# Motorised eight-legged spider kit

## Who it is for, and why
Children of eight and over who want to build a walking machine and see how it works. We sell science kits under our own label and have them made under contract. Many go to school clubs, where one adult helps a whole table, so parts that look alike should be alike.

## What it must do
- Walk forward on a table or smooth floor at 50 mm/s or more. Straight walking is enough.
- Lift each foot at least 10 mm.
- Let the child change the way it walks.
- Show its working parts from outside.
- Go together without screws, glue or tools. The child must be able to take the legs apart again. Units closed at the factory are acceptable.
- Have something to lift it by that takes a 5 N upward pull.

## Limits
- Size while walking: at most 190 mm long, 120 mm wide and 95 mm high.
- Mass: at most 120 g without its cell.
- Power: one AA cell (IEC R6, up to 14.5 mm diameter and 50.5 mm long), 1.5 V. Rated 0.27 W running light. The cell is sold separately and changed by hand.
- Use: indoors, dry, at room temperature.
- Standards: EN 71-1 and EN 62115, for ages eight and over.

## Business
- Volume: 100,000 kits a year.
- Cost: at most US$4.00 per packed kit, ex works, without the cell.

## Design

**Eight feet from one shaft**

At the mass limit, with a 23 g cell, the toy weighs 143 g, or 1.4 N. It should stand safely at every moment, so I want four feet down while four swing. That means legs in pairs, each pair half a turn apart on one crank.

For the leg I compare two walking linkages. Jansen's needs six moving pieces a leg even with its triangles moulded whole. Klann's needs four: leg, upper rocker, connecting rod and lower rocker. Over eight legs that saves 16 pieces to mould, pack and explain, so the cost aim and the school table both choose Klann.

I set the crank radius at 5.5 mm, the rod at 39 mm and the thigh at 26 mm. The foot then travels about 24 mm along the floor in half a turn and lifts about 13 mm. The body rises and falls about 5 mm, which I accept. A second knee eye in each leg lengthens the stride to about 34 mm; that is the child's change of gait.

Each side is a frame of two plates with gears between them. One 16-tooth pinion in the middle turns two 20-tooth crank gears the same way, 18 mm to each side. Each crank gear drives a leg on both faces. An ordinary axle would be in the way, because the rod sweeps across the gear's centre. So the gear has no axle: its 17 mm hub runs directly in the plates and the crank pins sit inside that circle.

**Motor and ratio**

Both frames share one 2.5 mm hexagon shaft across the body. Two motors would allow steering, but straight walking is enough and a second motor costs money.

Early in a step the body rises about 3 mm in 30 degrees of crank, or 6 mm per radian. The shaft needs 1.4 N × 6 mm × 16/20 = 6.7 mN m before friction. With 48 plain plastic leg pivots I allow 16 mN m at the peak.

A 130-size brushed motor running at 11,000 rpm on 1.5 V and 0.18 A fits the 0.27 W rating. I estimate its torque as 0.3 mN m at best efficiency and 1.45 mN m at stall. Three stages, 8:32, 8:35 and 8:39, give 85.3 to 1. At 70% efficiency the shaft gets 0.3 × 85.3 × 0.7 = 18 mN m, and about 85 mN m at stall.

Two stages would each need about 9.2 to 1, so a 74-tooth wheel at module 0.5. Its 18.5 mm radius would go up through the deck, whose underside is 12.3 mm above the shaft. A worm would turn the corner neatly, but at perhaps 40% efficiency it leaves only 10 mN m.

The motor lies lengthwise and its pinion drives a crown gear. Set across the body at the lower pivots, it would need 37.2 mm with its shaft, where the inner pins leave 22.2 mm. Widening the 105.8 mm body by that 15 mm breaks the 120 mm limit before there is any case round the motor.

The reduction gears are acetal. Two run on 1.5 mm steel axles; the output gear runs on its own hub, so the hexagon never rubs in the case. Clear ABS halves enclose them, but for a window underneath. Their pegs are 4.2 mm long and engage before the axles reach the lid's seats, so the halves are already in line when the axles arrive. The factory closes this unit, since the output gear is staked to the shaft and the motor leads are soldered.

**Joints for small hands**

Screws in 48 leg pivots would add 48 small pieces and need a tool. Instead, 32 pivots are moulded bayonets: a stud with two lugs passes a keyed eye, then the link is turned. The keys lie at least 25 degrees outside any angle reached in walking, at either stride. The other 16 are push pins with a tab for the fingers. Eight fit the cranks and eight the lower pivots, with shanks only 0.4 mm apart, so the crank pins are moulded in orange and the pivot pins in blue. Crush ribs and two barbed prongs should hold each with about 35 N and still let it be pulled; that is an estimate.

If one leg jams, the whole stall torque can reach its crank: 85 × 20/16 / 5.5 = 19 N on the pin. Set square to the rod, that force bends it by 19 × 14.2 = 270 N mm where the blade meets the elbow's pad. The blade there is 6.4 × 2 mm, or 13.6 mm³, so the stress is about 20 MPa. ABS yields at about 40 MPa, so the rod carries that. A foot held at the very end of its stroke can load the links harder, so a stall test must follow.

**Deck, cell and wiring**

The deck carries everything. The cell lies on top between two sprung tongues, and can be reached by hand. Four side pegs take the frames. Below, two pegs locate the gearbox and a strap holds it up and shut. A brace clicks into the frames from underneath and keeps them on their pegs.

The handle's bow is 3.2 mm thick and spans 18.6 mm. A 5 N pull at its middle gives about 5 × 18.6/4 = 23 N mm over 3.2 mm³, or 7 MPa.

There is one electrical loop: cell, slide switch, motor. The long lead runs under the motor band, then through two forks on the gearbox lid and one under the deck. Each fork is 1.0 mm wide and pinches the 1.1 mm lead.

**What 100,000 a year allows**

Every plastic piece is injection moulded. Eight of each link means 800,000 a year, so link and pin moulds have four cavities. One plate shape serves all four places, with spigots at one end that enter bores at the other. The leg is symmetrical through its thickness and turns over for the opposite hand. Frame parts and links are ABS, tinted but clear enough to see through. The shaft is cut from drawn hexagon steel, which needs no milling.

**Building it**

The child hooks the gearbox under the deck and fits switch, cover, terminals and handle. The long lead is pressed into its forks, and the other two are twisted on to the terminals by hand. Each frame is laid out with the gear dots on the plate's index line and pressed shut. The legs are turned on and pinned, then both frames slide on to shaft and pegs with their dots still in line. The brace goes on last. To free a leg, the child pulls its two pins and turns it off its post; where the gearbox is in the way, the frame comes off first.

**Against the brief**

The model still lacks one thing that the kit needs before release: a cut-out for a stalled motor.

- Speed: met by calculation, to be tested. 11,000/85.3 × 16/20 = 103 crank turns a minute, and two 23.6 mm steps a turn give 81 mm/s running light. Load will take perhaps a tenth off.
- Foot lift: met, about 13 mm at the short stride and 12 mm at the long one.
- Change of gait: met by the second knee eye; walking on the long stride is to be tested.
- Visible works: met, with a clear gearbox and open linkages.
- No tools, and legs that come apart: met in layout. Pressing and pulling forces are to be tested with children.
- Lifting: met by calculation, 7 MPa in the bow and about 6 MPa in the deck's side pegs at 5 N. The hold of the handle's feet is to be tested.
- Size: met. About 154 × 106 × 80 mm at the short stride, and about 171 mm long and 85 mm high at the long one.
- Mass: met by estimate, 95 g without the cell.
- Power: met for the motor by itself, 1.5 V × 0.18 A = 0.27 W running light. Gears and legs add drag, so the kit's draw with its feet in the air has to be measured against the rating. Walking draws more.
- Cell: met. The tongues take cells up to 14.5 mm, and the end ribs stand 52.6 mm apart for a length of 50.5 mm.
- Indoor use: met; nothing is sealed.
- EN 71-1 and EN 62115: missed while nothing stops the heat of a stalled motor; the rest is to be tested.
- Volume: not shown yet. Four cavities make 800,000 of a link in 200,000 shots a year; the cycle times and the hours to close 100,000 gearboxes have to be worked out with the maker.
- Cost: not costed. The packed kit, cut-out included, must be priced against the US$4.00 before release. One motor, few link shapes, one plate shape and moulded joints serve it.

Some weak spots stay open. There is no fuse, so switch and leads must bear about 1.4 A if the motor stalls, and the switch is the only stop. A stall also puts 1.5 V × 1.4 A = 2.1 W of heat into a motor that a child can touch, so before release the kit must get a cut-out that stops the current before the can is hot enough to burn. Its type, opening temperature and place have to be worked out. A resettable fuse in the lead may not stay open: beside the motor it can take at most a quarter of those 2.1 W, about 0.5 W, to keep itself hot. A bimetal switch on the can would feel the heat itself, but the motor band stands only 1.6 mm off the can's flat, so band and leads would have to be laid out round it. The cut-out adds to the cost, and has to be tested with a leg held fast. The small gear meshes have little overlap once all play is taken up, and with the end play of both gears used up the crown gear passes the middle pinion by only about 0.2 mm. Overlap and gap have to be worked out at the tolerance limits, and the axle places or the pinion's length changed if either runs out. ABS hubs run in ABS plates, so wear needs a life test.

design.py (build123d, millimetres) builds the pieces and their assembly, and ends with product, the parts list, where each made piece names the folder of its shop programs. Its other words: bodies: what moves as one, the first standing still; joins: how the copies of a body hold; joints: a tree, each at 0 in the pose drawn; holds_by: the pair that keeps a setting, or hand, or load; flexible: thin and springy; stops: copies that meet at the end of a range; loops: pins that close a linkage; couples: gears, screws, belts and cables; cables: drawn only; order: each copy with the way it comes from, and how far; show: about six seconds of the product at work; set: formed after fitting; carries: the load of its use; yearly: how many are made in a year; spec: the ratings, loads, sizes and flows of such a product; drives: what moves each axis; balances: it walks, flies, swims or balances; tolerances: datums, sizes and fits that matter, by piece. Part 1 of 2:

FILE: design.py
"""Eight-legged walking kit: one motor, a three-stage gearbox, two side gear trains and eight Klann legs."""

import math

from build123d import *


# Places on the robot are (along, across, up) from the middle of the cross shaft; the nose is at -along.
DRAFT, SLIGHT_DRAFT = 1, 0.6
PLAY = 0.2  # on the diameter of a moulded pivot, and between links
SLIP = 0.1  # on the diameter of a peg in its seat
CRUSH, CRUSH_RIBS, CRUSH_LAND, CRUSH_L, CRUSH_RAMP = 0.15, 4, 0.15, 1.8, 0.5  # a pressed peg grips only by narrow ribs, CRUSH over its bore: about 20 N
LEAD_IN = 0.3
TAPER = math.tan(math.radians(SLIGHT_DRAFT))  # of bores, studs and the deck's side pegs

# Klann linkage, as (outward, up) from the cross shaft
CRANK_R = 5.5
LOWER_PIVOT = (33, -9.5)
UPPER_PIVOT = (15.5, 16)
ROD_ELBOW, ROD_L = 18, 39
LOWER_L, UPPER_L = 18, 29.5
THIGH = 26  # hip to the short-stride knee eye
LONG_STRIDE_EYE = (19.8, 1)  # on the leg: along the thigh, and toward its back
FOOT, FOOT_R = (63.5, -19.5), 1.6

# Layers, from the middle plane of a side frame
FRAME_X = 32
PLATE_IN, PLATE_OUT = 2.8, 5
ROD_IN, ROD_T = 6, 2.5
LEG_T = 3
LEG_IN = ROD_IN + ROD_T + PLAY
LEG_MID = LEG_IN + LEG_T / 2

# Bayonets
STUD_D = 3.6
LUG_L, LUG_W, LUG_H = 5.4, 1.8, 1.6
LUG_PIN_D, LUG_PIN_AT, STUD_FLAT = 2.3, 1.9, 1.5  # the two holes through which the mould forms the lugs
KEY_PLAY = 0.3
POST_KEY, KNEE_KEY = 120, 45  # the links go on at these angles, which walking never reaches

# Links
BLADE_T, WEB_T = 2, 1.8
HIP_D, KNEE_D, ELBOW_D = 9, 7.6, 8
BIG_EYE_D = 9.2
LEG_BACK, LEG_BELLY = (29, 4.4), (26, -3.6)  # points on the leg's two arcs
RIB_W, RIB_ROOT_W, RIB_THINNING = 2.2, 3.2, 0.3
UPPER_END_D, UPPER_W = 7.8, 9.4
ROD_W, LOWER_W = 6.4, 5.6

# Push pins
SHOULDER_D, FLANGE_D, FLANGE_T = 5.5, 8, 2.5
SHOULDER_LAND, SHOULDER_POCKET_W = 1.2, 1.8
TAB_L, TAB_T, TAB_R, TAB_RIM, TAB_DISH = 6.5, 2, 3, 0.9, 0.3
CRANK_BORE, CRANK_SEAT, PIVOT_BORE, PIVOT_SEAT = 3.4, 2.9, 3.8, 2.3
WAIST_D, PIVOT_CATCH, CHAMBER_D = 2.8, 2, 3.4  # each bore has a waist, and the pin's two prongs catch behind it
PRONG_L, PRONG_BARB, PRONG_RAMP, PRONG_NOSE, PRONG_SLOT = 4.3, 0.35, 0.2, 1.1, (0.6, 0.75)  # barbs and ribs together hold a pin with about 35 N
CRANK_TABS = {(1, -1): 0, (1, 1): 70}  # how the outer tabs stand, by side and end; the others stand upright
PIVOT_TABS = {(1, -1): 50, (1, 1): 75, (-1, -1): 45}

# Side gears
SIDE_M, PINION_Z, CRANK_Z, SIDE_BACKLASH = 1, 16, 20, 0.12
CRANK_AT = SIDE_M * (PINION_Z + CRANK_Z) / 2
SIDE_FACE, GEAR_WEB = 5.2, 1.4
HUB_D, HUB_WALL, HUB_END = 17, 1.2, ROD_IN - PLAY
TUBE_D, SMALL_TUBE_AT, SMALL_TUBE_BORE, HUB_RIB = 5.3, 4.2, 2.5, 2
PINION_HUB_D, PINION_HUB_END, PINION_RIM_D, PINION_SPOKE = 5.6, 6, 10.6, 1.6
FUNNEL_AF, FUNNEL_L = 3.4, 1.2  # the mouth of the pinion takes the hexagon at any angle and turns it into line
GATE_RELIEF = 0.2  # the gated tooth is so much shorter, for the scar
DOT_D, INDEX_W, MARK_DEPTH, CRANK_DOT_AT, PINION_DOT_AT = 0.8, 0.6, 0.3, 9.4, 6  # timing marks
PINION_MARK = 180 / PINION_Z  # the tooth gap that lies in line with two corners of the hexagon
SHAFT_AF, SHAFT_L = 2.5, 80
STAKE_AT, STAKE_W, STAKE_L, STAKE_H = 6.8, 0.9, 0.5, 0.3  # four lugs keep the shaft in the output gear

# Side plate
PLATE_CORNER_R = 5.4
PLATE_FLANK, PLATE_PEAK, PLATE_PEAK_R, PLATE_DIP = (32, 7.9), (17.3, 22.8), 4, 18.9
PLATE_RIM, POCKET_DEPTH, POCKET_R = 2.2, 0.8, 0.5
SPOKE_ANGLE = 30
SOCKET, SOCKET_D, SOCKET_END = (7.7, 14.2), 7, 10
PEG_D = 3.7
SPIGOT_D, SPIGOT_L, SPIGOT_HOLE, CORNER_SPIGOT_D = 4, 2.4, 1.5, 5.3
BEARING_D, BEARING_END = 8.6, 6.5
NOTCH, BRACE_D, NOTCH_LIP = (8, -12.8), 2.6, 0.4

# Brace
BRACE_L, BRACE_BAR_AT, BRACE_X_D, COLLAR_D, COLLAR_T = 77.6, 22.5, 2.1, 3.6, 1.1

# Deck
DECK_UNDER, DECK_TOP = 12.3, 14.5
TAIL, TAIL_HALF, TAIL_R = 48.5, 13.5, 5
NOSE_EDGE = [(2, TAIL_HALF), (-8, 14.8), (-20, 16), (-33.5, 14.4), (-44, 10.9), (-51, 6.2), (-54, 0)]
TROUGH_W, TROUGH_WALL, TROUGH_TOP = 14.8, 1.3, 23.5  # takes an AA cell, IEC R6, 14.5 x 50.5
TROUGH_ENDS, END_T, END_HALF, END_TOP = (-21.5, 33.5), 1.8, 9.2, 27.5
CELL_AXIS = 22
TONGUE_AT, TONGUE_W, TONGUE_TOP, TONGUE_PAD, TONGUE_SLIT = 14, 8, 25.8, 0.2, 1.1
LIP_GAP, LIP_L, LIP_UNDER, LIP_LAND, LIP_WINDOW = 13.2, 5.6, 24.6, 0.4, 2  # they give 0.25 to 0.65 each to cells of 13.7 to 14.5
END_RIB_L, END_RIB_W, END_BEVEL = 1.2, 2.2, 1
PEG_END, GUSSET_T, GUSSET_HIGH, GUSSET_LOW = 27, 1.2, 21.5, 17
WIRE_D, WIRE_HOLE = 1.1, 2
NOSE_WIRE_AT, TAIL_WIRE_AT = (-33.5, -12), 36.6
CLIP_SLOT, CLIP_T, CLIP_L, CLIP_FLOOR, CLIP_H = 1, 1.1, 2.4, 0.9, 2.7  # forks that pinch the long lead
LID_CLIPS_AT, LEAD_UP, DECK_CLIP_AT = (-15.6, 6), 4.2, 28
HOOK_SLOT_W, KERB_T, KERB_H = 2.6, 1.1, 1.2
GUIDES_AT, GUIDE_L, GUIDE_T, GUIDE_H = (-15.5, 7), 4, 1.2, 1.7  # ribs beside the gearbox keep its halves shut
SWITCH_AT, PAD_L, PAD_W, PAD_H, PAD_WALL = 42.8, 23, 9.6, 1.2, 1.4
SWITCH_PEG_D, SWITCH_PEG_L = 2.2, 4.5
PEG_NOTCH, PEG_POINT, PEG_WINDOW = 0.5, 1.2, 1.2  # the cover catches on a ledge of each peg

# Handle, as (across, up)
HANDLE_D, HANDLE_FOOT_D, HANDLE_BEND = 3.2, 4.8, 3.5
HANDLE_PATH = [(11.5, DECK_TOP + 2.5), (11.5, 28.5), (9.7, 34), (9.3, 46.2)]
HANDLE_NECK_D, HANDLE_FOOT_T = 2.8, 1.4
PIP_GAP, PIP_D, PIP_H, PIP_OUT = 2.6, 1, 1, 0.8  # each neck clicks in behind two pips in its notch

# Terminals: the cones are wound as slanted half turns
COIL_WIRE, COIL_NECK_R, COIL_EYE_D, COIL_PINCH = 0.5, 1.1, 3.4, 0.25
MINUS_COIL, PLUS_COIL = (9.5, 4, 1.9, 9), (2.6, 4, 1.2, 7)  # length, radius at the wall, radius at the tip, half turns

# Gearbox: 8:32, 8:35 and 8:39 give 85.3 to 1
BOX_M, SMALL_Z, CROWN_Z, MIDDLE_Z, OUTPUT_Z = 0.5, 8, 32, 35, 39
SHIFT, SMALL_BACKLASH, WHEEL_BACKLASH = 0.5, 0.05, 0.09
SMALL_ADDENDUM, SMALL_DEDENDUM, WHEEL_ADDENDUM = 0.8, 1.45, 1.1
MESH_CLOSING = 0.1  # the axles stand so much nearer than the pitch circles ask: under load their play takes it up
MIDDLE_AT = MESH_CLOSING - BOX_M * (SMALL_Z + OUTPUT_Z) / 2
CROWN_AT = MIDDLE_AT + MESH_CLOSING - BOX_M * (SMALL_Z + MIDDLE_Z) / 2
CROWN_R, CROWN_TIP, CROWN_ROOT, CROWN_BACK = 8.8, 1.65, 2.85, 4.2  # heights from the motor's axis, with the hub on the lid's boss, where the mesh pushes it
CROWN_TOOTH = [(7.7, 0.24, 0.97), (8, 0.25, 1.16), (8.7, 0.2, 1.45)]  # radius, width at the tip and width at the root
MIDDLE_FACE, MIDDLE_PINION_END, OUTPUT_FACE = (-4.4, -2.4), 1, (-2, 1.2)  # the crown's teeth pass over the end of the middle gear's pinion
BOSS_FACE, END_FLOAT, SMALL_HUB_D, BORE_LEAD_IN = 5, 0.3, 3, 0.2
OUTPUT_HUB_D, OUTPUT_SHOULDER_D, JOURNAL_END, JOURNAL_PLAY = 4.7, 6, 7.5, 0.15
OUTPUT_WEB = (3.4, 7.6, 1.8)  # two radii and a thickness
GATE_RING_R, GATE_RING_W, GATE_ROOM = 5, 1.4, 0.6  # gate scars stand in free air: on a ring at a wheel's back, or on the output hub's free end
AXLE_D, AXLE_L, AXLE_PLAY, AXLE_SEAT = 1.5, 16, 0.1, 1.55
MOTOR_PINION_L, MOTOR_PINION_BORE = 6.5, 1.95  # pressed on flush with the shaft's end
MOTOR_PINION_BAND = [-0.03, 0.035]  # every bore stays under the knurl's crests
CASE_HALF, CASE_WALL, CASE_BELLY, CASE_REAR, CASE_EDGE_R = 9, 1.3, -11.5, 12.3, 0.6
AXLE_BOSS_D, JOURNAL_BOSS_D, SHAFT_BOSS_D, SHAFT_BOSS_END, SHAFT_HOLE = 4, 7, 6, 11, 3.5
CASE_PEGS, CASE_PEG_D, CASE_PEG_L, CASE_BOSS_D = [(9.8, -9), (9.8, 9.8), (-32.6, -8.9), (-32.6, 9.7)], 2, 4.2, 4.4  # the pegs enter before the axles
CASE_CORE_D, CASE_CORE_L = 2, {1: 3.4, -1: 7.5}
BELLY_WINDOW, BELLY_WINDOW_HALF = (-18, 4), 4
EAR_AT, EAR_OUT, EAR_W, EAR_UNDER, EAR_T, EAR_PEG_D = -10.5, 11.4, 6, 8.6, 1.8, 2.8
EAR_RIB_AT, EAR_RIB_L, EAR_RIB_T = 2.2, 5.5, 1
CHEEK_HALF, CHEEK_LIP, CHEEK_LIP_T, MOTOR_PLAY = 7.5, 1.6, 1.1, 0.3
BAND_FROM, BAND_W, BAND_T, BAND_BACK_T, BAND_WIRE_AT, BARB = -49, 9, 2, 2.4, 5.5, 0.75
BAND_RIB_W, BAND_RIB_H = 3, 1.2
CRADLE_HALF, CRADLE_T, BAND_CORNER_R, BAND_PAD = 10.8, 3, 5, (2.4, 3.6)  # the band's barbs catch behind the cradle, and about 3.5 N lifts one
BAND_STOP_L, BAND_STOP_H = 1.2, 0.7
STRAP_FROM, STRAP_W, STRAP_T, HOOK_H, HOOK_BARB = -28.5, 10, 1.6, 2.1, 0.8
STRAP_HEEL = 4  # up to here the arms lie on the case, so that about 3.5 N frees a hook

MOTOR_AT, MOTOR_D, MOTOR_FLATS, MOTOR_L, CAP_L = -35.2, 20.1, 15.1, 25, 5
MOTOR_NOSE_D, MOTOR_NOSE_L, MOTOR_SHAFT_D, MOTOR_SHAFT_L = 6.1, 1.6, 2, 9.4
KNURL_RIDGES, KNURL_DEPTH = 12, 0.06
CAP_BOSS_D, CAP_BOSS_L, TAG_AT = 10, 1.8, (4.5, -22.5)
CAP_SCOOP_W, CAP_SCOOP_DEPTH, CAP_SCOOP_L = 4.4, 3.6, 3.8

# Slide switch with ears, and its cover
SWITCH_PITCH, SWITCH_L, SWITCH_W, SWITCH_H, SWITCH_PLATE_L, SWITCH_PLATE_T = 15, 10.6, 5.6, 5, 19.5, 0.5
SWITCH_PIN_PITCH, SWITCH_PIN_L = 3, 2.5
KNOB_W, KNOB_H, KNOB_TRAVEL = 3, 5.5, 3
COVER_W, COVER_WALL, COVER_H, COVER_EAR_T = 6.4, 1.2, 10, 2

ON_FLOOR = (Align.CENTER, Align.CENTER, Align.MIN)
PLATE_BOTTOM = LOWER_PIVOT[1] - PLATE_CORNER_R
SWITCH_TOP = DECK_UNDER + PAD_H
KERB_AT = END_HALF + SLIP + HOOK_SLOT_W
GEAR_END = BOSS_FACE - END_FLOAT / 2
MOTOR_PINION_AT = MOTOR_SHAFT_L - MOTOR_PINION_L
PEG_FLAT = (SWITCH_PITCH + SWITCH_PEG_D) / 2 - PEG_NOTCH


def polar(radius, degrees):
    return Vector(radius, 0).rotate(Axis.Z, degrees)


def heading(a, b):
    return math.degrees(math.atan2(b.Y - a.Y, b.X - a.X))


def meeting(a, from_a, b, from_b):
    """Where two links from a and b meet, left of the line from a to b."""
    span = (b - a).length
    return a + polar(from_a, heading(a, b) + math.degrees(math.acos((from_a**2 + span**2 - from_b**2) / (2 * from_a * span))))


def linkage(crank_angle):
    """The pivots of one leg, as (outward, up)."""
    pin = Vector(CRANK_AT, 0) + polar(CRANK_R, crank_angle)
    lower, upper = Vector(LOWER_PIVOT), Vector(UPPER_PIVOT)
    elbow = meeting(pin, ROD_ELBOW, lower, LOWER_L)
    knee = pin + polar(ROD_L, heading(pin, elbow))
    hip = meeting(upper, UPPER_L, knee, THIGH)
    foot = hip + Vector(FOOT).rotate(Axis.Z, heading(hip, knee))
    return {"pin": pin, "elbow": elbow, "knee": knee, "hip": hip, "foot": foot, "lower": lower, "upper": upper}


def gear_outline(module, teeth, shift=0, addendum=1, dedendum=1.25, backlash=0):
    """Involute teeth of 20 degrees, the first one on +x."""
    pressure = math.radians(20)
    pitch_r = module * teeth / 2
    base, tip, root = pitch_r * math.cos(pressure), pitch_r + module * (addendum + shift), pitch_r - module * (dedendum - shift)
    thickness = module * (math.pi / 2 + 2 * shift * math.tan(pressure)) - backlash
    start = max(base, root)

    def half_angle(r):
        roll = math.acos(min(base / r, 1))
        return math.degrees(thickness / (2 * pitch_r) + math.tan(pressure) - pressure - math.tan(roll) + roll)

    with BuildSketch() as outline:
        with BuildLine():
            for k in range(teeth):
                middle = 360 * k / teeth
                for way in (-1, 1):
                    ThreePointArc(*(polar(r, middle + way * half_angle(r)) for r in (start, (start + tip) / 2, tip)))
                    if root < start:
                        Line(*(polar(r, middle + way * half_angle(r)) for r in (root, start)))
                RadiusArc(polar(tip, middle + half_angle(tip)), polar(tip, middle - half_angle(tip)), tip)
                RadiusArc(polar(root, middle + 360 / teeth - half_angle(root)), polar(root, middle + half_angle(root)), root)
        make_face()
    return outline.sketch


def small_pinion_outline():
    return gear_outline(BOX_M, SMALL_Z, SHIFT, SMALL_ADDENDUM, SMALL_DEDENDUM, SMALL_BACKLASH)


def wheel_outline(teeth):
    return gear_outline(BOX_M, teeth, -SHIFT, WHEEL_ADDENDUM, backlash=WHEEL_BACKLASH)


def blunted(pockets, radius):
    """Pockets with round corners; crumbs too small for a mould's steel are left out."""
    with BuildSketch() as rounded:
        for pocket in pockets.filter_by(lambda face: face.area > 3):
            add(offset(offset(pocket, -radius, mode=Mode.PRIVATE), radius, mode=Mode.PRIVATE))
    return rounded.sketch


def seat_bore(diameter, depth, taper=TAPER):
    """A bore from its floor at z = 0 up to the lead-in at its mouth."""
    r = diameter / 2
    mouth = r + (depth - LEAD_IN) * taper
    with BuildPart() as bore:
        with BuildSketch(Plane.XZ):
            Polygon((0, 0), (r, 0), (mouth, depth - LEAD_IN), (mouth + LEAD_IN, depth), (0, depth), align=None)
        revolve(axis=Axis.Z)
    return bore.part


def grip_bore(diameter, depth, land_from):
    """A drafted bore from its floor at z = 0, straight only on the land where a peg's ribs bear."""
    r, land_to = diameter / 2, min(land_from + CRUSH_L + 2 * PLAY, depth - LEAD_IN)
    mouth = r + (depth - LEAD_IN - land_to) * TAPER
    side = [(r - land_from * TAPER, 0), (r, land_from), (r, land_to), (mouth, depth - LEAD_IN), (mouth + LEAD_IN, depth)]
    with BuildPart() as bore:
        with BuildSketch(Plane.XZ):
            Polygon((0, 0), *dict.fromkeys(side), (0, depth), align=None)
        revolve(axis=Axis.Z)
    return bore.part


def crush_ribs(bore, length=CRUSH_L):
    """Narrow ribs on a peg that is SLIP under its bore, from z = 0 to a ramp at their leading end."""
    crest, foot = (bore + CRUSH) / 2, bore / 2 - 2 * SLIP
    with BuildPart() as ribs:
        with BuildSketch(Plane.XZ):
            Polygon((0, 0), (crest, 0), (crest, length - CRUSH_RAMP), (foot + SLIP, length), (0, length), align=None)
        revolve(axis=Axis.Z)
        with BuildSketch():
            apex = crest + CRUSH_LAND / 2
            with PolarLocations(0, CRUSH_RIBS):
                Polygon((foot, foot - apex), (apex, 0), (foot, apex - foot), align=None)
        extrude(amount=length, mode=Mode.INTERSECT)
    return ribs.part


def wire_clip():
    """A fork on z = 0; the lead runs along x."""
    with BuildPart() as clip:
        with BuildSketch():
            Rectangle(CLIP_L, CLIP_SLOT + 2 * CLIP_T)
        extrude(amount=CLIP_H, taper=DRAFT)
        with BuildSketch(Plane.YZ):
            half = [(CLIP_SLOT / 2, CLIP_FLOOR), (CLIP_SLOT / 2, CLIP_H - LEAD_IN), (CLIP_SLOT / 2 + LEAD_IN, CLIP_H)]
            Polygon(*half, *((-y, z) for y, z in reversed(half)), align=None)
        extrude(amount=CLIP_L, both=True, mode=Mode.SUBTRACT)
    return clip.part


def keyed_eye(angle=0):
    with BuildSketch() as eye:
        Circle((STUD_D + PLAY) / 2)
        SlotOverall(LUG_L + KEY_PLAY, LUG_W + KEY_PLAY, rotation=angle)
    return eye.sketch


def lug_pins(height):
    """The two D pins of the mould that pass through a link and form the undersides of its lugs."""
    with BuildPart() as pins:
        with BuildSketch():
            with GridLocations(2 * LUG_PIN_AT, 0, 2, 1):
                Circle(LUG_PIN_D / 2)
            Rectangle(2 * STUD_FLAT, 2 * LUG_PIN_D, mode=Mode.SUBTRACT)
        extrude(amount=height, taper=SLIGHT_DRAFT)
    return pins.part


def stud(foot, under_lugs):
    """A bayonet stud that stands on z = foot, its lugs along x."""
    high = under_lugs + LUG_H - foot
    with BuildPart() as post:
        with Locations((0, 0, foot)):
            Cone(STUD_D / 2, STUD_D / 2 - high * TAPER, high, align=ON_FLOOR)
        chamfer(post.edges().sort_by(Axis.Z)[-1], LEAD_IN)
        with BuildSketch(Plane.XY.offset(under_lugs)):
            SlotOverall(LUG_L, LUG_W)
        extrude(amount=LUG_H - LEAD_IN - 0.1, taper=5 * DRAFT)
    return post.part


def gated_tip(teeth):
    return SIDE_M * (teeth / 2 + 1) - GATE_RELIEF


def side_teeth(teeth):
    """The toothed disc of a side gear, drafted both ways from its middle plane; the tooth on +x takes the gate."""
    with BuildPart() as disc:
        with BuildSketch():
            add(gear_outline(SIDE_M, teeth, backlash=SIDE_BACKLASH))
            with Locations((gated_tip(teeth), 0)):
                Rectangle(SIDE_M, 2 * SIDE_M, align=(Align.MIN, Align.CENTER), mode=Mode.SUBTRACT)
        extrude(amount=SIDE_FACE / 2, dir=(0, 0, 1))
        draft(disc.faces().filter_by(Axis.Z, reverse=True), Plane.XY, SLIGHT_DRAFT)
        mirror(about=Plane.XY)
    return disc.part


LINK_STUD_H = ROD_T + LEG_T + 2 * PLAY
POST_H = LEG_IN - PLATE_IN


def leg_strip(hip_half, back, belly, foot_half):
    """A strip between two arcs, from the hip to the round foot."""
    foot, across = Vector(FOOT), polar(foot_half, 48)
    with BuildSketch() as strip:
        with BuildLine():
            outer = ThreePointArc(polar(hip_half, 102), back, foot + across)
            inner = ThreePointArc(polar(hip_half, -78), belly, foot - across)
            Line(outer @ 0, inner @ 0)
            ThreePointArc(foot + across, foot + across.rotate(Axis.Z, -90), foot - across)
        make_face()
    return strip.sketch


def make_leg():
    knees = [(THIGH, 0), LONG_STRIDE_EYE]
    with BuildPart() as leg:
        webs = [Pos(0, 0, z) * leg_strip(HIP_D / 2 - 0.1 - lean, Vector(LEG_BACK) - (0, lean), Vector(LEG_BELLY) + (0, lean), FOOT_R - lean) for z, lean in ((-WEB_T / 2, 0.05), (0, 0), (WEB_T / 2, 0.05))]
        loft(webs, ruled=True)
        ribs = [Pos(0, 0, z) * leg_strip(half, (THIGH, half + 0.1), (THIGH, 0.1 - half), half - RIB_THINNING) for z, half in ((-LEG_T / 2, RIB_W / 2), (0, RIB_ROOT_W / 2), (LEG_T / 2, RIB_W / 2))]
        loft(ribs, ruled=True)
        for centre, diameter in zip([(0, 0), *knees], (HIP_D, KNEE_D, KNEE_D)):
            with BuildSketch(Pos(centre)):
                Circle(diameter / 2)
            extrude(amount=LEG_T / 2, both=True, taper=2 * DRAFT)
        extrude(keyed_eye(), LEG_T, both=True, mode=Mode.SUBTRACT)
        for knee in knees:
            extrude(Pos(knee) * keyed_eye(-KNEE_KEY), LEG_T, both=True, mode=Mode.SUBTRACT)
    return leg.part


def make_upper_rocker():
    end_r = UPPER_END_D / 2
    with BuildPart() as rocker:
        with BuildSketch(Plane.XY.offset(ROD_T / 2)):
            with BuildLine():
                for way in (-1, 1):
                    ThreePointArc((0, way * (end_r - 0.1)), (UPPER_L / 2, way * UPPER_W / 2), (UPPER_L, way * (end_r - 0.1)))
                for x in (0, UPPER_L):
                    Line((x, 0.1 - end_r), (x, end_r - 0.1))
            make_face()
        extrude(amount=BLADE_T / 2, both=True, taper=2 * DRAFT)
        with BuildSketch(Plane.XY.offset(ROD_T / 2)):
            with Locations((0, 0), (UPPER_L, 0)):
                Circle(end_r)
        extrude(amount=ROD_T / 2, both=True, taper=2 * DRAFT)
        extrude(keyed_eye(), ROD_T, mode=Mode.SUBTRACT)
        with Locations((UPPER_L, 0)):
            add(stud(ROD_T, LINK_STUD_H))
            add(lug_pins(LINK_STUD_H), mode=Mode.SUBTRACT)
    return rocker.part


def make_rod():
    with BuildPart() as rod:
        with BuildSketch(Plane.XY.offset(ROD_T / 2)):
            Rectangle(ROD_L, ROD_W, align=(Align.MIN, Align.CENTER))
        extrude(amount=BLADE_T / 2, both=True, taper=2 * DRAFT)
        with BuildSketch(Plane.XY.offset(ROD_T / 2)):
            Circle(BIG_EYE_D / 2)
            with Locations((ROD_ELBOW, 0), (ROD_L, 0)):
                Circle(KNEE_D / 2)
        extrude(amount=ROD_T / 2, both=True, taper=2 * DRAFT)
        Cylinder((SHOULDER_D + PLAY) / 2, ROD_T, align=ON_FLOOR, mode=Mode.SUBTRACT)
        with Locations((ROD_ELBOW, 0), (ROD_L, 0)):
            add(stud(ROD_T, LINK_STUD_H))
            add(lug_pins(LINK_STUD_H), mode=Mode.SUBTRACT)
    return rod.part


def make_lower_rocker():
    with BuildPart() as rocker:
        with BuildSketch():
            Rectangle(LOWER_L, LOWER_W, align=(Align.MIN, Align.CENTER))
        extrude(amount=BLADE_T / 2, both=True, taper=2 * DRAFT)
        with BuildSketch():
            Circle(BIG_EYE_D / 2)
            with Locations((LOWER_L, 0)):
                Circle(ELBOW_D / 2)
        extrude(amount=LEG_T / 2, both=True, taper=2 * DRAFT)
        Cylinder((SHOULDER_D + PLAY) / 2, LEG_T, mode=Mode.SUBTRACT)
        extrude(Pos(LOWER_L, 0) * keyed_eye(), LEG_T, both=True, mode=Mode.SUBTRACT)
    return rocker.part


def tab_outline(foot, inset):
    with BuildSketch(Plane.XZ) as tab:
        with Locations((0, foot + inset)):
            Rectangle(FLANGE_D - PLAY - 2 * inset, TAB_L + 1 - 2 * inset, align=(Align.CENTER, Align.MIN))
        fillet(tab.vertices().group_by(Axis.Y)[-1], TAB_R - inset)
    return tab.sketch


def prongs(seat, catch):
    """A stem from the end of a pin's seat, split into two barbed prongs that reach beyond the waist of its bore; their ramps let go under a firm pull."""
    root, barb, tip = catch - PRONG_L, catch + PRONG_RAMP, catch + PRONG_NOSE
    with BuildPart() as pair:
        for depth, out in ((root, 0), (catch, 0), (barb, PRONG_BARB), (barb + PRONG_RAMP, PRONG_BARB), (tip, -SLIP)):
            with BuildSketch(Pos(out, 0, -depth)):
                Circle((WAIST_D - SLIP) / 2)
        loft(ruled=True)
        with BuildSketch(Plane.XZ):
            Polygon((-WAIST_D, -tip), (PRONG_SLOT[1] / 2, -tip), (PRONG_SLOT[0] / 2, -root), (-WAIST_D, -root), align=None)
        extrude(amount=WAIST_D, both=True, mode=Mode.SUBTRACT)
        mirror(about=Plane.YZ)
        with Locations((0, 0, -root)):
            Cylinder((WAIST_D - SLIP) / 2, root - seat + PLAY, align=ON_FLOOR)
    return pair.part


def push_pin(bore, seat, catch, shoulder_l):
    """The shank is pushed home to z = 0, and the link turns on the shoulder under the flange."""
    shank_r, top = (bore - SLIP) / 2, shoulder_l + FLANGE_T
    with BuildPart() as pin:
        with BuildSketch(Plane.XZ):
            Polygon((0, SLIP - seat), (shank_r - PLAY, SLIP - seat), (shank_r, SLIP + PLAY - seat), (shank_r, 0), (SHOULDER_D / 2 - LEAD_IN, 0), (SHOULDER_D / 2, LEAD_IN),
                    (SHOULDER_D / 2, shoulder_l), (FLANGE_D / 2, shoulder_l), (FLANGE_D / 2, top - 0.8), (FLANGE_D / 2 - LEAD_IN, top - 0.5), (0, top), align=None)
        revolve(axis=Axis.Z)
        add(prongs(seat, catch + SLIP / 2))
        with Locations(Pos(0, 0, -PLAY) * Rot(180, 0, 0)):
            add(crush_ribs(bore))
        extrude(tab_outline(top - 1, 0), TAB_T / 2, both=True, taper=5 * DRAFT)
        for way in (-1, 1):
            extrude(Pos(0, way * TAB_T / 2, 0) * tab_outline(top - 0.5, TAB_RIM).moved(Pos(0, 0, -0.4)), TAB_DISH, dir=(0, -way, 0), mode=Mode.SUBTRACT)
            with BuildSketch(Plane.XZ.offset(way * SHOULDER_D / 2)):  # the shoulder is cored out from both sides
                with Locations((0, (shoulder_l + SHOULDER_LAND) / 2 - 0.05)):
                    RectangleRounded(SHOULDER_POCKET_W, shoulder_l - SHOULDER_LAND - 0.1, 0.4)
            extrude(amount=-way * (SHOULDER_D - GEAR_WEB) / 2, taper=DRAFT, mode=Mode.SUBTRACT)
    return pin.part


def make_crank_pin():
    return push_pin(CRANK_BORE, CRANK_SEAT, 2 * HUB_END - CRANK_SEAT, LEG_IN - HUB_END)


def make_pivot_pin():
    return push_pin(PIVOT_BORE, PIVOT_SEAT, LEG_IN - PLAY - PIVOT_CATCH, LEG_T + 2 * PLAY)


def make_crank_gear():
    """Rim, ribs and tubes end in one plane, which is the rod's thrust face. A dot marks the two teeth in line with the crank holes."""
    crank_holes, small_holes = both_ways(CRANK_R, 0), [(0, -SMALL_TUBE_AT), (0, 0), (0, SMALL_TUBE_AT)]
    with BuildPart() as gear:
        add(side_teeth(CRANK_Z))
        for way in (-1, 1):
            with BuildSketch(Plane.XZ):
                Polygon((0, way * SIDE_FACE / 2), (HUB_D / 2, way * SIDE_FACE / 2), (HUB_D / 2 - 0.05, way * (HUB_END - LEAD_IN)), (HUB_D / 2 - LEAD_IN, way * HUB_END), (0, way * HUB_END), align=None)
            revolve(axis=Axis.Z)
            with BuildSketch(Plane(origin=(0, 0, way * HUB_END), x_dir=(1, 0, 0), z_dir=(0, 0, -way))) as pockets:
                Circle(HUB_D / 2 - HUB_WALL)
                with Locations(crank_holes + small_holes):
                    Circle(TUBE_D / 2, mode=Mode.SUBTRACT)
                Rectangle(HUB_D, HUB_RIB, mode=Mode.SUBTRACT)
                Rectangle(HUB_RIB, HUB_D, mode=Mode.SUBTRACT)
                add(blunted(pockets.faces(), POCKET_R + 0.1), mode=Mode.REPLACE)
            extrude(amount=HUB_END - GEAR_WEB / 2, taper=DRAFT, mode=Mode.SUBTRACT)
            with Locations([(*at, way * SIDE_FACE / 2) for at in both_ways(CRANK_DOT_AT, 0)]):
                Cylinder(DOT_D / 2, 2 * MARK_DEPTH, mode=Mode.SUBTRACT)
        for over in (Rot(0, 0, 0), Rot(180, 0, 0)):
            with Locations([over * Pos(*at, HUB_END - CRANK_SEAT) for at in crank_holes]):
                add(seat_bore(CRANK_BORE, CRANK_SEAT, taper=0), mode=Mode.SUBTRACT)
            with Locations([over * Pos(at) for at in small_holes]):
                add(seat_bore(SMALL_TUBE_BORE, HUB_END), mode=Mode.SUBTRACT)
        with BuildSketch():
            with Locations(crank_holes):
                Circle(WAIST_D / 2)
        extrude(amount=HUB_END, both=True, taper=-SLIGHT_DRAFT, mode=Mode.SUBTRACT)
    return gear.part


def make_side_pinion():
    """A dot marks the two tooth gaps in line with the hexagon's corners."""
    with BuildPart() as pinion:
        add(side_teeth(PINION_Z))
        with BuildSketch():
            Circle(PINION_HUB_D / 2)
        extrude(amount=PINION_HUB_END, both=True, taper=SLIGHT_DRAFT)
        for way in (-1, 1):
            with BuildSketch(Plane.XY.offset(way * SIDE_FACE / 2)) as pockets:
                Circle(PINION_RIM_D / 2)
                Circle(PINION_HUB_D / 2 + 0.3, mode=Mode.SUBTRACT)
                with PolarLocations(0, 2, PINION_MARK, angular_range=180):
                    Rectangle(PINION_RIM_D + 1, PINION_SPOKE, mode=Mode.SUBTRACT)
                add(blunted(pockets.faces(), POCKET_R), mode=Mode.REPLACE)
            extrude(amount=-way * (SIDE_FACE - GEAR_WEB) / 2, taper=2 * DRAFT, mode=Mode.SUBTRACT)
            with Locations((0, 0, way * SIDE_FACE / 2)), PolarLocations(PINION_DOT_AT, 2, PINION_MARK):
                Cylinder(DOT_D / 2, 2 * MARK_DEPTH, mode=Mode.SUBTRACT)
            throat = PINION_HUB_END - FUNNEL_L
            for z, flats in ((0, SHAFT_AF + SLIP), (throat, SHAFT_AF + SLIP + 2 * throat * TAPER), (PINION_HUB_END, FUNNEL_AF)):  # slides on the hexagon shaft
                with BuildSketch(Plane.XY.offset(way * z)):
                    RegularPolygon(flats / 2, 6, major_radius=False, rotation=PINION_MARK)
            loft(ruled=True, mode=Mode.SUBTRACT)
    return pinion.part


def both_ways(x, y):
    return [(-x, y), (x, y)]


def plate_outline():
    corner = Vector(LOWER_PIVOT)
    with BuildSketch() as outline:
        with BuildLine():
            Line((0, PLATE_BOTTOM), (corner.X, PLATE_BOTTOM))
            RadiusArc((corner.X, PLATE_BOTTOM), corner + polar(PLATE_CORNER_R, 7), -PLATE_CORNER_R)
            ThreePointArc(corner + polar(PLATE_CORNER_R, 7), PLATE_FLANK, PLATE_PEAK)
            TangentArc((0, PLATE_DIP), PLATE_PEAK, tangent=(1, 0))
            mirror(about=Plane.YZ)
        make_face()
        fillet(outline.vertices().group_by(Axis.Y)[-1], PLATE_PEAK_R)
    return outline.sketch


def plate_pockets():
    """What lies between the rim, the rings round the holes and the ribs that tie them."""
    with BuildSketch() as pockets:
        add(offset(plate_outline(), -PLATE_RIM, mode=Mode.PRIVATE))
        Circle(BEARING_D / 2 + 0.8, mode=Mode.SUBTRACT)
        Rectangle(2 * CRANK_AT, PLATE_RIM, mode=Mode.SUBTRACT)
        for way in (-1, 1):
            crank, socket, post, corner, notch = (Vector(way * x, y) for x, y in ((CRANK_AT, 0), SOCKET, UPPER_PIVOT, LOWER_PIVOT, NOTCH))
            for centre, diameter in ((crank, HUB_D), (socket, SOCKET_D), (post, SOCKET_D), (corner, SOCKET_D), (notch, BRACE_D)):
                with Locations(centre):
                    Circle(diameter / 2 + PLATE_RIM - 0.1, mode=Mode.SUBTRACT)
            with Locations((way * (SOCKET[0] + UPPER_PIVOT[0]) / 2, SOCKET[1] + 1)):
                Rectangle(UPPER_PIVOT[0] - SOCKET[0] + 4, SOCKET[1], mode=Mode.SUBTRACT)
            for angle in (90 - way * (90 - SPOKE_ANGLE), heading(crank, corner), heading(crank, notch)):
                with Locations(Location(crank, angle)):
                    Rectangle(CRANK_AT, PLATE_RIM, align=(Align.MIN, Align.CENTER), mode=Mode.SUBTRACT)
    return blunted(pockets.faces(), POCKET_R)


def post_places():
    return [Location((way * UPPER_PIVOT[0], UPPER_PIVOT[1], PLATE_IN), 90 + way * (POST_KEY - 90)) for way in (-1, 1)]


def make_side_plate():
    """z runs outward from the frame's middle plane. Two alike face each other: the spigots at +x enter the bores at -x."""
    with BuildPart() as plate:
        extrude(Pos(0, 0, PLATE_IN) * plate_outline(), PLATE_OUT - PLATE_IN, dir=(0, 0, 1), taper=2 * DRAFT)
        extrude(Pos(0, 0, PLATE_OUT) * plate_pockets(), POCKET_DEPTH, dir=(0, 0, -1), mode=Mode.SUBTRACT)
        for places, diameter, end in ((both_ways(*SOCKET), SOCKET_D, SOCKET_END), (both_ways(*LOWER_PIVOT), SOCKET_D + PLAY, LEG_IN - PLAY),
                                      (both_ways(*UPPER_PIVOT), SOCKET_D, ROD_IN - PLAY), ([(0, 0)], BEARING_D, BEARING_END)):
            with BuildSketch(Plane.XY.offset(PLATE_OUT)):
                with Locations(places):
                    Circle(diameter / 2)
            extrude(amount=end - PLATE_OUT, taper=DRAFT)
        for (x, y), spacer, spigot, spigot_l in ((SOCKET, SOCKET_D - 2 * LEAD_IN, SPIGOT_D, SPIGOT_L), (LOWER_PIVOT, SOCKET_D + PLAY, CORNER_SPIGOT_D, PIVOT_CATCH - PLAY)):
            with BuildSketch(Plane.XY.offset(PLATE_IN)):
                with Locations(both_ways(x, y)):
                    Circle(spacer / 2)
            extrude(amount=-PLATE_IN, taper=DRAFT)
            with Locations((x, y, -spigot_l)):
                Cylinder((spigot - SLIP) / 2, spigot_l, align=ON_FLOOR)
            chamfer(plate.edges(Select.LAST).sort_by(Axis.Z)[0], LEAD_IN)
            with Locations(Pos(x, y) * Rot(180, 0, 0)):
                add(crush_ribs(spigot, spigot_l - LEAD_IN))
            with Locations(Pos(-x, y, spigot_l + PLAY) * Rot(180, 0, 0)):
                add(seat_bore(spigot, spigot_l + PLAY, taper=0), mode=Mode.SUBTRACT)
        for at, bore, floor, end, hole in ((SOCKET, PEG_D, FRAME_X - PEG_END - SLIP, SOCKET_END, SPIGOT_HOLE), (LOWER_PIVOT, PIVOT_BORE, LEG_IN - PLAY - PIVOT_SEAT, LEG_IN - PLAY, WAIST_D)):
            with Locations([(*place, floor) for place in both_ways(*at)]):
                add(grip_bore(bore, end - floor, 0), mode=Mode.SUBTRACT)
            with BuildSketch(Plane.XY.offset(PLATE_IN)):
                with Locations(both_ways(*at)):
                    Circle(hole / 2)
            extrude(amount=PLATE_IN + SPIGOT_L, both=True, taper=-SLIGHT_DRAFT, mode=Mode.SUBTRACT)
        with BuildSketch(Pos(*LOWER_PIVOT, PIVOT_CATCH)):
            Circle(CHAMBER_D / 2)
        extrude(amount=-2 * PIVOT_CATCH, taper=-SLIGHT_DRAFT, mode=Mode.SUBTRACT)
        with Locations(post_places()):
            add(stud(ROD_IN - PLAY - PLATE_IN, POST_H))
            add(lug_pins(POST_H), mode=Mode.SUBTRACT)
        with BuildSketch(Plane.XY.offset(PLATE_IN)):
            Circle((PINION_HUB_D + PLAY) / 2)
            with Locations(both_ways(CRANK_AT, 0)):
                Circle((HUB_D + PLAY) / 2)
        extrude(amount=BEARING_END, taper=-SLIGHT_DRAFT, mode=Mode.SUBTRACT)
        with BuildSketch(Plane.XY.offset(PLATE_OUT)):  # the index line for the gears' dots
            with Locations(both_ways((BEARING_D / 2 + CRANK_AT - HUB_D / 2) / 2, 0)):
                SlotOverall(CRANK_AT - (HUB_D + BEARING_D) / 2 - 2 * INDEX_W, INDEX_W)
        extrude(amount=-MARK_DEPTH, mode=Mode.SUBTRACT)
        with BuildSketch():  # the brace's ends spring toward each other to pass the lips of the notches
            lip, room, mouth = BRACE_D / 2 - NOTCH_LIP, BRACE_D / 2 + NOTCH_LIP + SLIP, PLATE_BOTTOM - NOTCH[1]
            with Locations(NOTCH):
                Circle((BRACE_D + SLIP) / 2)
                Polygon((-room, mouth), (lip + 2 * LEAD_IN, mouth), (lip, -BRACE_D / 2), (lip, 0), (-lip, BRACE_D / 3), (-room, PLAY), align=None)
            mirror(about=Plane.YZ)
        extrude(amount=PLATE_OUT, mode=Mode.SUBTRACT)
    return plate.part


def make_brace():
    """x runs across the robot. Its four ends click into the outer plates' notches; a collar on each side of a frame keeps the frame shut and on its pegs."""
    half, r = NOTCH[0], BRACE_D / 2
    collars = [FRAME_X + face * (PLATE_OUT + PLAY + COLLAR_T / 2) for face in (-1, 1)]
    with BuildPart() as brace:
        for way, end in ((way, end) for way in (-1, 1) for end in (-1, 1)):
            with BuildSketch(Pos(0, way * half)) as tie:
                with Locations((end * (BRACE_L / 2 + BRACE_BAR_AT - BRACE_D) / 2, 0)):
                    RectangleRounded(BRACE_L / 2 - BRACE_BAR_AT + BRACE_D, BRACE_D, r - 0.4)
                with Locations([(end * at, 0) for at in collars]):
                    RectangleRounded(COLLAR_T, COLLAR_D, 0.4)
                Rectangle(2 * BRACE_L, COLLAR_D, align=(Align.CENTER, Align.MIN), mode=Mode.INTERSECT)
            revolve(axis=Axis((0, way * half, 0), (1, 0, 0)))
            with Locations((end * (FRAME_X - (PLATE_IN + PLATE_OUT) / 2), way * (half + r))):  # a flat passes the inner plate's lip
                Box(PLATE_OUT - PLATE_IN + 2 * PLAY, 2 * (NOTCH_LIP + SLIP), BRACE_D, mode=Mode.SUBTRACT)
        for way in (-1, 1):
            with Locations((way * BRACE_BAR_AT, 0)):
                Cylinder(BRACE_D / 2 - 0.1, 2 * half, rotation=(90, 0, 0))
            with Locations(Rot(0, 0, way * math.degrees(math.atan2(half - 1.6, BRACE_BAR_AT)))):
                Cylinder(BRACE_X_D / 2 + 0.02 * way, 2 * math.hypot(BRACE_BAR_AT, half - 1.6), rotation=(0, 90, 0))
    return brace.part


def deck_outline():
    with BuildSketch() as outline:
        with BuildLine():
            Spline(NOSE_EDGE, tangents=[(-1, 0), (0, -1)])
            Polyline(NOSE_EDGE[0], (TAIL, TAIL_HALF), (TAIL, 0))
            mirror(about=Plane.XZ)
        make_face()
        fillet(outline.vertices().group_by(Axis.X)[-1].filter_by(lambda v: abs(v.Y) > 1), TAIL_R)
    return outline.sketch


def lip_blades():
    """The two blades of the mould that pass through the trough's floor and form the lips that keep the cell in."""
    with BuildPart() as blades:
        with BuildSketch(Plane.XY.offset(DECK_UNDER)):
            with Locations([(TONGUE_AT, way * (TROUGH_W - LIP_WINDOW + 0.5) / 2) for way in (-1, 1)]):
                Rectangle(LIP_L + 2 * PLAY, LIP_WINDOW)
        extrude(amount=LIP_UNDER - DECK_UNDER, taper=SLIGHT_DRAFT)
    return blades.part


def peg_blades():
    """The two blades of the mould that pass through the switch pad and form the ledges of its pegs."""
    ledge = SWITCH_TOP - SWITCH_PLATE_T - COVER_EAR_T - SLIP
    with BuildPart() as blades:
        with BuildSketch(Plane.XY.offset(ledge)):
            with Locations([(SWITCH_AT, way * (PEG_FLAT + PEG_WINDOW / 2)) for way in (-1, 1)]):
                Rectangle(SWITCH_PEG_D, PEG_WINDOW)
        extrude(amount=DECK_TOP + PAD_H - ledge, taper=-SLIGHT_DRAFT)
    return blades.part

def make_deck():
    """x runs to the tail, z up from the cross shaft."""
    nose_end, tail_end = TROUGH_ENDS
    wall_y, strap_x = (TROUGH_W + TROUGH_WALL) / 2, STRAP_FROM + STRAP_W / 2
    top, under = Plane.XY.offset(DECK_TOP), Plane.XY.offset(DECK_UNDER)
    with BuildPart() as deck:
        extrude(Pos(0, 0, DECK_UNDER) * deck_outline(), DECK_TOP - DECK_UNDER, dir=(0, 0, 1))
        # cell trough, a sprung tongue in each of its walls, and the end walls that carry the terminals
        with BuildSketch(top):
            with Locations([((nose_end + tail_end) / 2, way * wall_y) for way in (-1, 1)]):
                Rectangle(tail_end - nose_end + END_T, TROUGH_WALL)
            with Locations((TONGUE_AT, 0)):
                Rectangle(TONGUE_W + 2 * TONGUE_SLIT, 2 * END_HALF, mode=Mode.SUBTRACT)
        extrude(amount=TROUGH_TOP - DECK_TOP, taper=SLIGHT_DRAFT)
        with BuildSketch(top):
            with Locations([(TONGUE_AT, way * (wall_y + TONGUE_PAD / 2)) for way in (-1, 1)]):
                Rectangle(TONGUE_W, TROUGH_WALL + TONGUE_PAD)
        extrude(amount=TONGUE_TOP - DECK_TOP, taper=SLIGHT_DRAFT)
        for way in (-1, 1):
            with BuildSketch(Plane.YZ.offset(TONGUE_AT)):
                wall, lip = way * (TROUGH_W / 2 + PLAY), way * LIP_GAP / 2
                Polygon((wall, TONGUE_TOP), (wall, LIP_UNDER), (lip, LIP_UNDER), (lip, LIP_UNDER + LIP_LAND), align=None)
            extrude(amount=LIP_L / 2, both=True)
        add(lip_blades(), mode=Mode.SUBTRACT)
        for x in (nose_end - END_T / 2, tail_end + END_T / 2):
            with BuildSketch(top):
                with Locations((x, 0)):
                    Rectangle(END_T, 2 * END_HALF)
            extrude(amount=END_TOP - DECK_TOP, taper=SLIGHT_DRAFT)
            chamfer(deck.edges(Select.LAST).filter_by(Axis.X).group_by(Axis.Z)[-1], END_BEVEL)
            with BuildSketch(top):
                with Locations([(x - math.copysign(END_RIB_L, x), way * (TROUGH_W + TROUGH_WALL - END_RIB_W) / 2) for way in (-1, 1)]):
                    Rectangle(END_T, END_RIB_W)
            extrude(amount=TROUGH_TOP + END_BEVEL - DECK_TOP, taper=SLIGHT_DRAFT)
            with BuildSketch(Plane.YZ.offset(x)):
                neck = COIL_NECK_R + COIL_WIRE / 2
                Polygon((-neck, CELL_AXIS - neck), (neck, CELL_AXIS - neck), (neck + 0.1, END_TOP - 2), (neck + 2, END_TOP), (-neck - 2, END_TOP), (-neck - 0.1, END_TOP - 2), align=None)
            extrude(amount=END_T, both=True, mode=Mode.SUBTRACT)
        # four pegs for the side frames; their gussets are the frames' stops
        for x, way in ((x, way) for x in (-SOCKET[0], SOCKET[0]) for way in (-1, 1)):
            stop, peg_r = FRAME_X - SOCKET_END, (PEG_D - SLIP) / 2
            with BuildSketch(Pos(x, 0, SOCKET[1])):
                Polygon((0, way * wall_y), (peg_r, way * wall_y), (peg_r, way * (PEG_END - LEAD_IN)), (peg_r - LEAD_IN, way * PEG_END), (0, way * PEG_END), align=None)
            revolve(axis=Axis((x, 0, SOCKET[1]), (0, 1, 0)))
            with Locations(Plane(origin=(x, way * (PEG_END - LEAD_IN - CRUSH_L), SOCKET[1]), x_dir=(1, 0, 0), z_dir=(0, way, 0))):
                add(crush_ribs(PEG_D))
            with BuildSketch(Plane.XY.offset(SOCKET[1])):
                with Locations((x, way * (wall_y + stop) / 2)):
                    Rectangle(GUSSET_T, stop - wall_y)
            gusset = extrude(amount=GUSSET_HIGH - SOCKET[1], taper=SLIGHT_DRAFT, mode=Mode.PRIVATE)
            slope = Plane(origin=(x, way * stop, GUSSET_LOW), z_dir=(0, way * (GUSSET_HIGH - GUSSET_LOW), stop - wall_y - TROUGH_WALL))
            add(split(gusset, slope, keep=Keep.BOTTOM, mode=Mode.PRIVATE))
        # raised pad over the switch, with two pegs in its hollow
        with BuildSketch(top):
            with Locations((SWITCH_AT, 0)):
                RectangleRounded(PAD_W, PAD_L, PAD_W / 3)
        extrude(amount=PAD_H, taper=15)
        with BuildSketch(under):
            with Locations((SWITCH_AT, 0)):
                RectangleRounded(PAD_W - 2 * PAD_WALL, PAD_L - PAD_WALL, PAD_W / 5)
        extrude(amount=PAD_H, taper=2 * DRAFT, mode=Mode.SUBTRACT)
        with Locations([(SWITCH_AT, way * SWITCH_PITCH / 2, SWITCH_TOP - SWITCH_PEG_L) for way in (-1, 1)]):
            Cone(SWITCH_PEG_D / 2 - PEG_NOTCH - SLIP, SWITCH_PEG_D / 2, PEG_POINT, align=ON_FLOOR)
            with Locations((0, 0, PEG_POINT)):
                Cylinder(SWITCH_PEG_D / 2, SWITCH_PEG_L - PEG_POINT, align=ON_FLOOR)
        add(peg_blades(), mode=Mode.SUBTRACT)
        # two pegs that find the gearbox by its ears, and four ribs beside it
        with BuildSketch(under):
            with Locations((EAR_AT, -EAR_OUT), (EAR_AT, EAR_OUT)):
                Circle(EAR_PEG_D / 2)
        extrude(amount=EAR_UNDER - DECK_UNDER, taper=DRAFT)
        chamfer(deck.edges().group_by(Axis.Z)[0], LEAD_IN)
        with BuildSketch(under):
            with Locations([(x, way * (CASE_HALF + SLIP + GUIDE_T / 2)) for x in GUIDES_AT for way in (-1, 1)]):
                Rectangle(GUIDE_L, GUIDE_T)
        extrude(amount=-GUIDE_H, taper=3 * DRAFT)
        with Locations(Pos(DECK_CLIP_AT, -SWITCH_PIN_PITCH, DECK_UNDER) * Rot(180, 0, 0)):
            add(wire_clip())
        # kerbs: the strap's hooks catch on their ledges, and their walls keep fingers off the hooks
        kerb_w = HOOK_BARB + SLIP
        with BuildSketch(top):
            with Locations([(strap_x, way * (KERB_AT + kerb_w / 2)) for way in (-1, 1)]):
                Rectangle(STRAP_W + 2 * (PLAY + KERB_T), kerb_w + 2 * KERB_T)
        extrude(amount=KERB_H + SLIP + HOOK_H, taper=DRAFT)
        with BuildSketch(top.offset(KERB_H)):
            with Locations([(strap_x, way * (KERB_AT + (kerb_w - KERB_T) / 2)) for way in (-1, 1)]):
                Rectangle(STRAP_W + 2 * PLAY, kerb_w + KERB_T)
        extrude(amount=SLIP + HOOK_H, taper=-DRAFT, mode=Mode.SUBTRACT)
        with BuildSketch(under):
            for way in (-1, 1):
                with Locations((strap_x, way * (KERB_AT - HOOK_SLOT_W / 2))):
                    Rectangle(STRAP_W + 2 * PLAY, HOOK_SLOT_W)
                with Locations((0, way * (HANDLE_PATH[0][0] + 5))):
                    SlotCenterToCenter(10, HANDLE_NECK_D + PLAY, rotation=90)
            with Locations((SWITCH_AT, 0)):
                Rectangle(KNOB_W + 0.6, KNOB_W + KNOB_TRAVEL + 1)
            with Locations((TAIL_WIRE_AT, 0)):
                Rectangle(WIRE_HOLE, WIRE_HOLE + 1)
            with Locations(NOSE_WIRE_AT):
                Circle(WIRE_HOLE / 2)
                Rectangle(WIRE_D + 0.1, 5, align=(Align.CENTER, Align.MAX))
        extrude(amount=DECK_TOP + KERB_H - DECK_UNDER, mode=Mode.SUBTRACT)
        with Locations((0, 0, DECK_TOP - PIP_H)), GridLocations(PIP_GAP + PIP_D, 2 * (HANDLE_PATH[0][0] + PIP_OUT), 2, 2):
            Cylinder(PIP_D / 2, PIP_H, align=ON_FLOOR)
    return deck.part


def make_handle():
    """x runs across the robot, y up from the cross shaft. The legs spring apart, and their necks drop into the deck's notches."""
    foot_x, foot_top = HANDLE_PATH[0]
    with BuildPart() as handle:
        with BuildLine() as path:
            FilletPolyline(*HANDLE_PATH, *((-x, y) for x, y in reversed(HANDLE_PATH)), radius=HANDLE_BEND)
        with BuildSketch(Plane(origin=(foot_x, foot_top, 0), z_dir=(0, 1, 0))):
            Circle(HANDLE_D / 2)
        sweep(path=path.line)
        neck, foot, bottom = HANDLE_NECK_D / 2, HANDLE_FOOT_D / 2, DECK_UNDER - PLAY - HANDLE_FOOT_T
        for x in (-foot_x, foot_x):
            with BuildSketch(Pos(x, 0)):
                Polygon((0, bottom), (neck, bottom), (foot - 0.2, bottom + 0.8), (foot - 0.2, DECK_UNDER - PLAY), (neck, DECK_UNDER - PLAY), (neck, DECK_TOP), (foot, DECK_TOP), (foot, DECK_TOP + HANDLE_FOOT_T),
                        (HANDLE_D / 2 + 0.1, foot_top), (0, foot_top), align=None)
            revolve(axis=Axis((x, 0, 0), (0, 1, 0)))
    return handle.part


def coil_points(length, wall_r, tip_r, half_turns):
    """Ends of the half turns, from the tip to the eye, as (x, z): the cone, a neck through the wall, and an eye that pinches the wall."""
    seat = COIL_WIRE / 2 - COIL_PINCH
    cone = [(seat + length * (1 - k / half_turns), (tip_r + (wall_r - tip_r) * k / half_turns) * (-1) ** (half_turns - k + 1)) for k in range(half_turns + 1)]
    back = -END_T - seat
    neck = [(seat, wall_r - 1.1), (seat, -COIL_NECK_R), *((seat + (back - seat) * k / 4, COIL_NECK_R * (-1) ** (k + 1)) for k in range(1, 5))]
    eye = [(back, wall_r - 1.4), (back - 0.9, -0.4), (back - 0.9 - COIL_EYE_D, -0.4), (back - 1.7, 0.4)]
    return cone + neck + eye


def coil(points):
    with BuildPart() as terminal:
        with BuildLine() as path:
            for k, (a, b) in enumerate(zip(points, points[1:])):
                ThreePointArc((a[0], 0, a[1]), ((a[0] + b[0]) / 2, (-1) ** k * math.dist(a, b) / 2, (a[1] + b[1]) / 2), (b[0], 0, b[1]))
        with BuildSketch(Plane(origin=(points[0][0], 0, points[0][1]), z_dir=(0, 1, 0))):
            Circle(COIL_WIRE / 2)
        sweep(path=path.wire())
    return terminal.part


def make_minus_terminal():
    return coil(coil_points(*MINUS_COIL))


def make_plus_terminal():
    return coil(coil_points(*PLUS_COIL))


def case_outline(inset):
    with BuildSketch() as outline:
        Polygon((MOTOR_AT + inset, CASE_BELLY + inset), (CASE_REAR - inset, CASE_BELLY + inset), (CASE_REAR - inset, DECK_UNDER - inset), (MOTOR_AT + inset, DECK_UNDER - inset), align=None)
        fillet(outline.vertices(), CASE_BOSS_D / 2 - inset)
    return outline.sketch


def case_block(inset, depth, edge_r, way):
    with BuildPart() as block:
        extrude(case_outline(inset), depth, dir=(0, 0, 1), taper=SLIGHT_DRAFT)
        fillet(block.edges().group_by(Axis.Z)[-1], edge_r)
        if way < 0:
            mirror(about=Plane.XY, mode=Mode.REPLACE)
    return block.part


def case_openings(way):
    """The ear's slot, the seat of the motor's nose and the belly window: all open toward the parting, so that the core forms them."""
    with BuildPart() as openings:
        with BuildSketch(Plane.XZ.offset(-EAR_UNDER)):
            with Locations((EAR_AT, way * (EAR_OUT - 2.5))):
                SlotCenterToCenter(5, EAR_PEG_D + PLAY, rotation=90)
        extrude(amount=-EAR_T)
        with Locations((MOTOR_AT, 0)):
            Cylinder((MOTOR_NOSE_D + 0.1) / 2, 2 * CASE_WALL + 0.4, rotation=(0, 90, 0))
        with BuildSketch(Plane.XZ.offset(-CASE_BELLY + 1)):
            with Locations((sum(BELLY_WINDOW) / 2, 0)):
                Trapezoid(BELLY_WINDOW[1] - BELLY_WINDOW[0], BELLY_WINDOW_HALF, 85, align=(Align.CENTER, Align.MIN), rotation=90 - 90 * way)
        extrude(amount=-CASE_WALL - 1 - PLAY)
    return openings.part


def journal_bore(way):
    floor = JOURNAL_END + (GATE_ROOM if way > 0 else END_FLOAT / 2)
    with BuildPart() as bore:
        with Locations(Pos(0, 0, way * floor) * Rot(90 + 90 * way, 0, 0)):
            add(seat_bore(OUTPUT_HUB_D - 2 * floor * TAPER + JOURNAL_PLAY, floor - BOSS_FACE))
    return bore.part


def axle_seats(way):
    floor = (AXLE_L + PLAY) / 2
    with BuildPart() as seats:
        with Locations([Pos(x, 0, way * floor) * Rot(90 + 90 * way, 0, 0) for x in (MIDDLE_AT, CROWN_AT)]):
            add(seat_bore(AXLE_SEAT, floor - BOSS_FACE, taper=0))
    return seats.part


def case_half(way):
    """x runs to the tail, y up, z across from the parting; way is the side of z."""
    inside = CASE_HALF - CASE_WALL
    with BuildPart() as half:
        add(case_block(0, CASE_HALF, CASE_EDGE_R, way))
        add(case_block(CASE_WALL - 0.1, inside, CASE_EDGE_R / 2, way), mode=Mode.SUBTRACT)
        with BuildSketch(Plane.XY.offset(way * inside)):
            Circle(JOURNAL_BOSS_D / 2)
            with Locations((MIDDLE_AT, 0), (CROWN_AT, 0)):
                Circle(AXLE_BOSS_D / 2)
        extrude(amount=way * (BOSS_FACE - inside), taper=DRAFT)
        with BuildSketch(Plane.XY.offset(way * inside)):
            with Locations(CASE_PEGS):
                Circle(CASE_BOSS_D / 2 - 0.1)
        extrude(amount=-way * inside, taper=SLIGHT_DRAFT)
        with BuildSketch(Plane.XY.offset(way * CASE_HALF)):
            Circle(SHAFT_BOSS_D / 2)
        extrude(amount=way * (SHAFT_BOSS_END - CASE_HALF), taper=5 * DRAFT)
        over = Rot(90 - 90 * way, 0, 0)
        with Locations(over * Pos(0, 0, BOSS_FACE)):  # the hexagon passes clear; the output gear's hub is the journal
            add(seat_bore(SHAFT_HOLE, SHAFT_BOSS_END - BOSS_FACE), mode=Mode.SUBTRACT)
        add(journal_bore(way), mode=Mode.SUBTRACT)
        with BuildSketch(Plane.XY.offset(way * CASE_HALF)):  # the corner bosses are cored from outside
            with Locations(CASE_PEGS):
                Circle(CASE_CORE_D / 2)
        extrude(amount=-way * CASE_CORE_L[way], taper=DRAFT, mode=Mode.SUBTRACT)
        with BuildSketch(Plane.XZ.offset(-EAR_UNDER)):
            with Locations((EAR_AT, way * EAR_OUT)):
                Circle(EAR_W / 2)
            Polygon(*((EAR_AT + s * w / 2, way * z) for s, w, z in ((-1, EAR_W + 0.4, inside + 0.5), (1, EAR_W + 0.4, inside + 0.5), (1, EAR_W, EAR_OUT), (-1, EAR_W, EAR_OUT))[::way]), align=None)
        extrude(amount=-EAR_T)
        for x in (EAR_AT - EAR_RIB_AT, EAR_AT + EAR_RIB_AT):
            with BuildSketch(Plane.YZ.offset(x)):
                Polygon((EAR_UNDER, way * CASE_HALF), (EAR_UNDER, way * EAR_OUT), (EAR_UNDER - EAR_RIB_L, way * CASE_HALF), align=None)
            extrude(amount=EAR_RIB_T / 2, both=True)
        add(case_openings(way), mode=Mode.SUBTRACT)
        add(axle_seats(way), mode=Mode.SUBTRACT)
    return half.part


def make_case_lid():
    with BuildPart() as lid:
        add(case_half(1))
        with Locations([Pos(*at, CASE_PEG_L + PLAY) * Rot(180, 0, 0) for at in CASE_PEGS]):
            add(grip_bore(CASE_PEG_D, CASE_PEG_L + PLAY, CASE_PEG_L - CRUSH_L), mode=Mode.SUBTRACT)
        with Locations([(x, LEAD_UP, CASE_HALF) for x in LID_CLIPS_AT]):
            add(wire_clip())
    return lid.part


def motor_outline(grow=0):
    """Flats face x."""
    with BuildSketch() as outline:
        Circle(MOTOR_D / 2 + grow)
        Rectangle(MOTOR_FLATS + 2 * grow, 2 * MOTOR_D, mode=Mode.INTERSECT)
    return outline.sketch
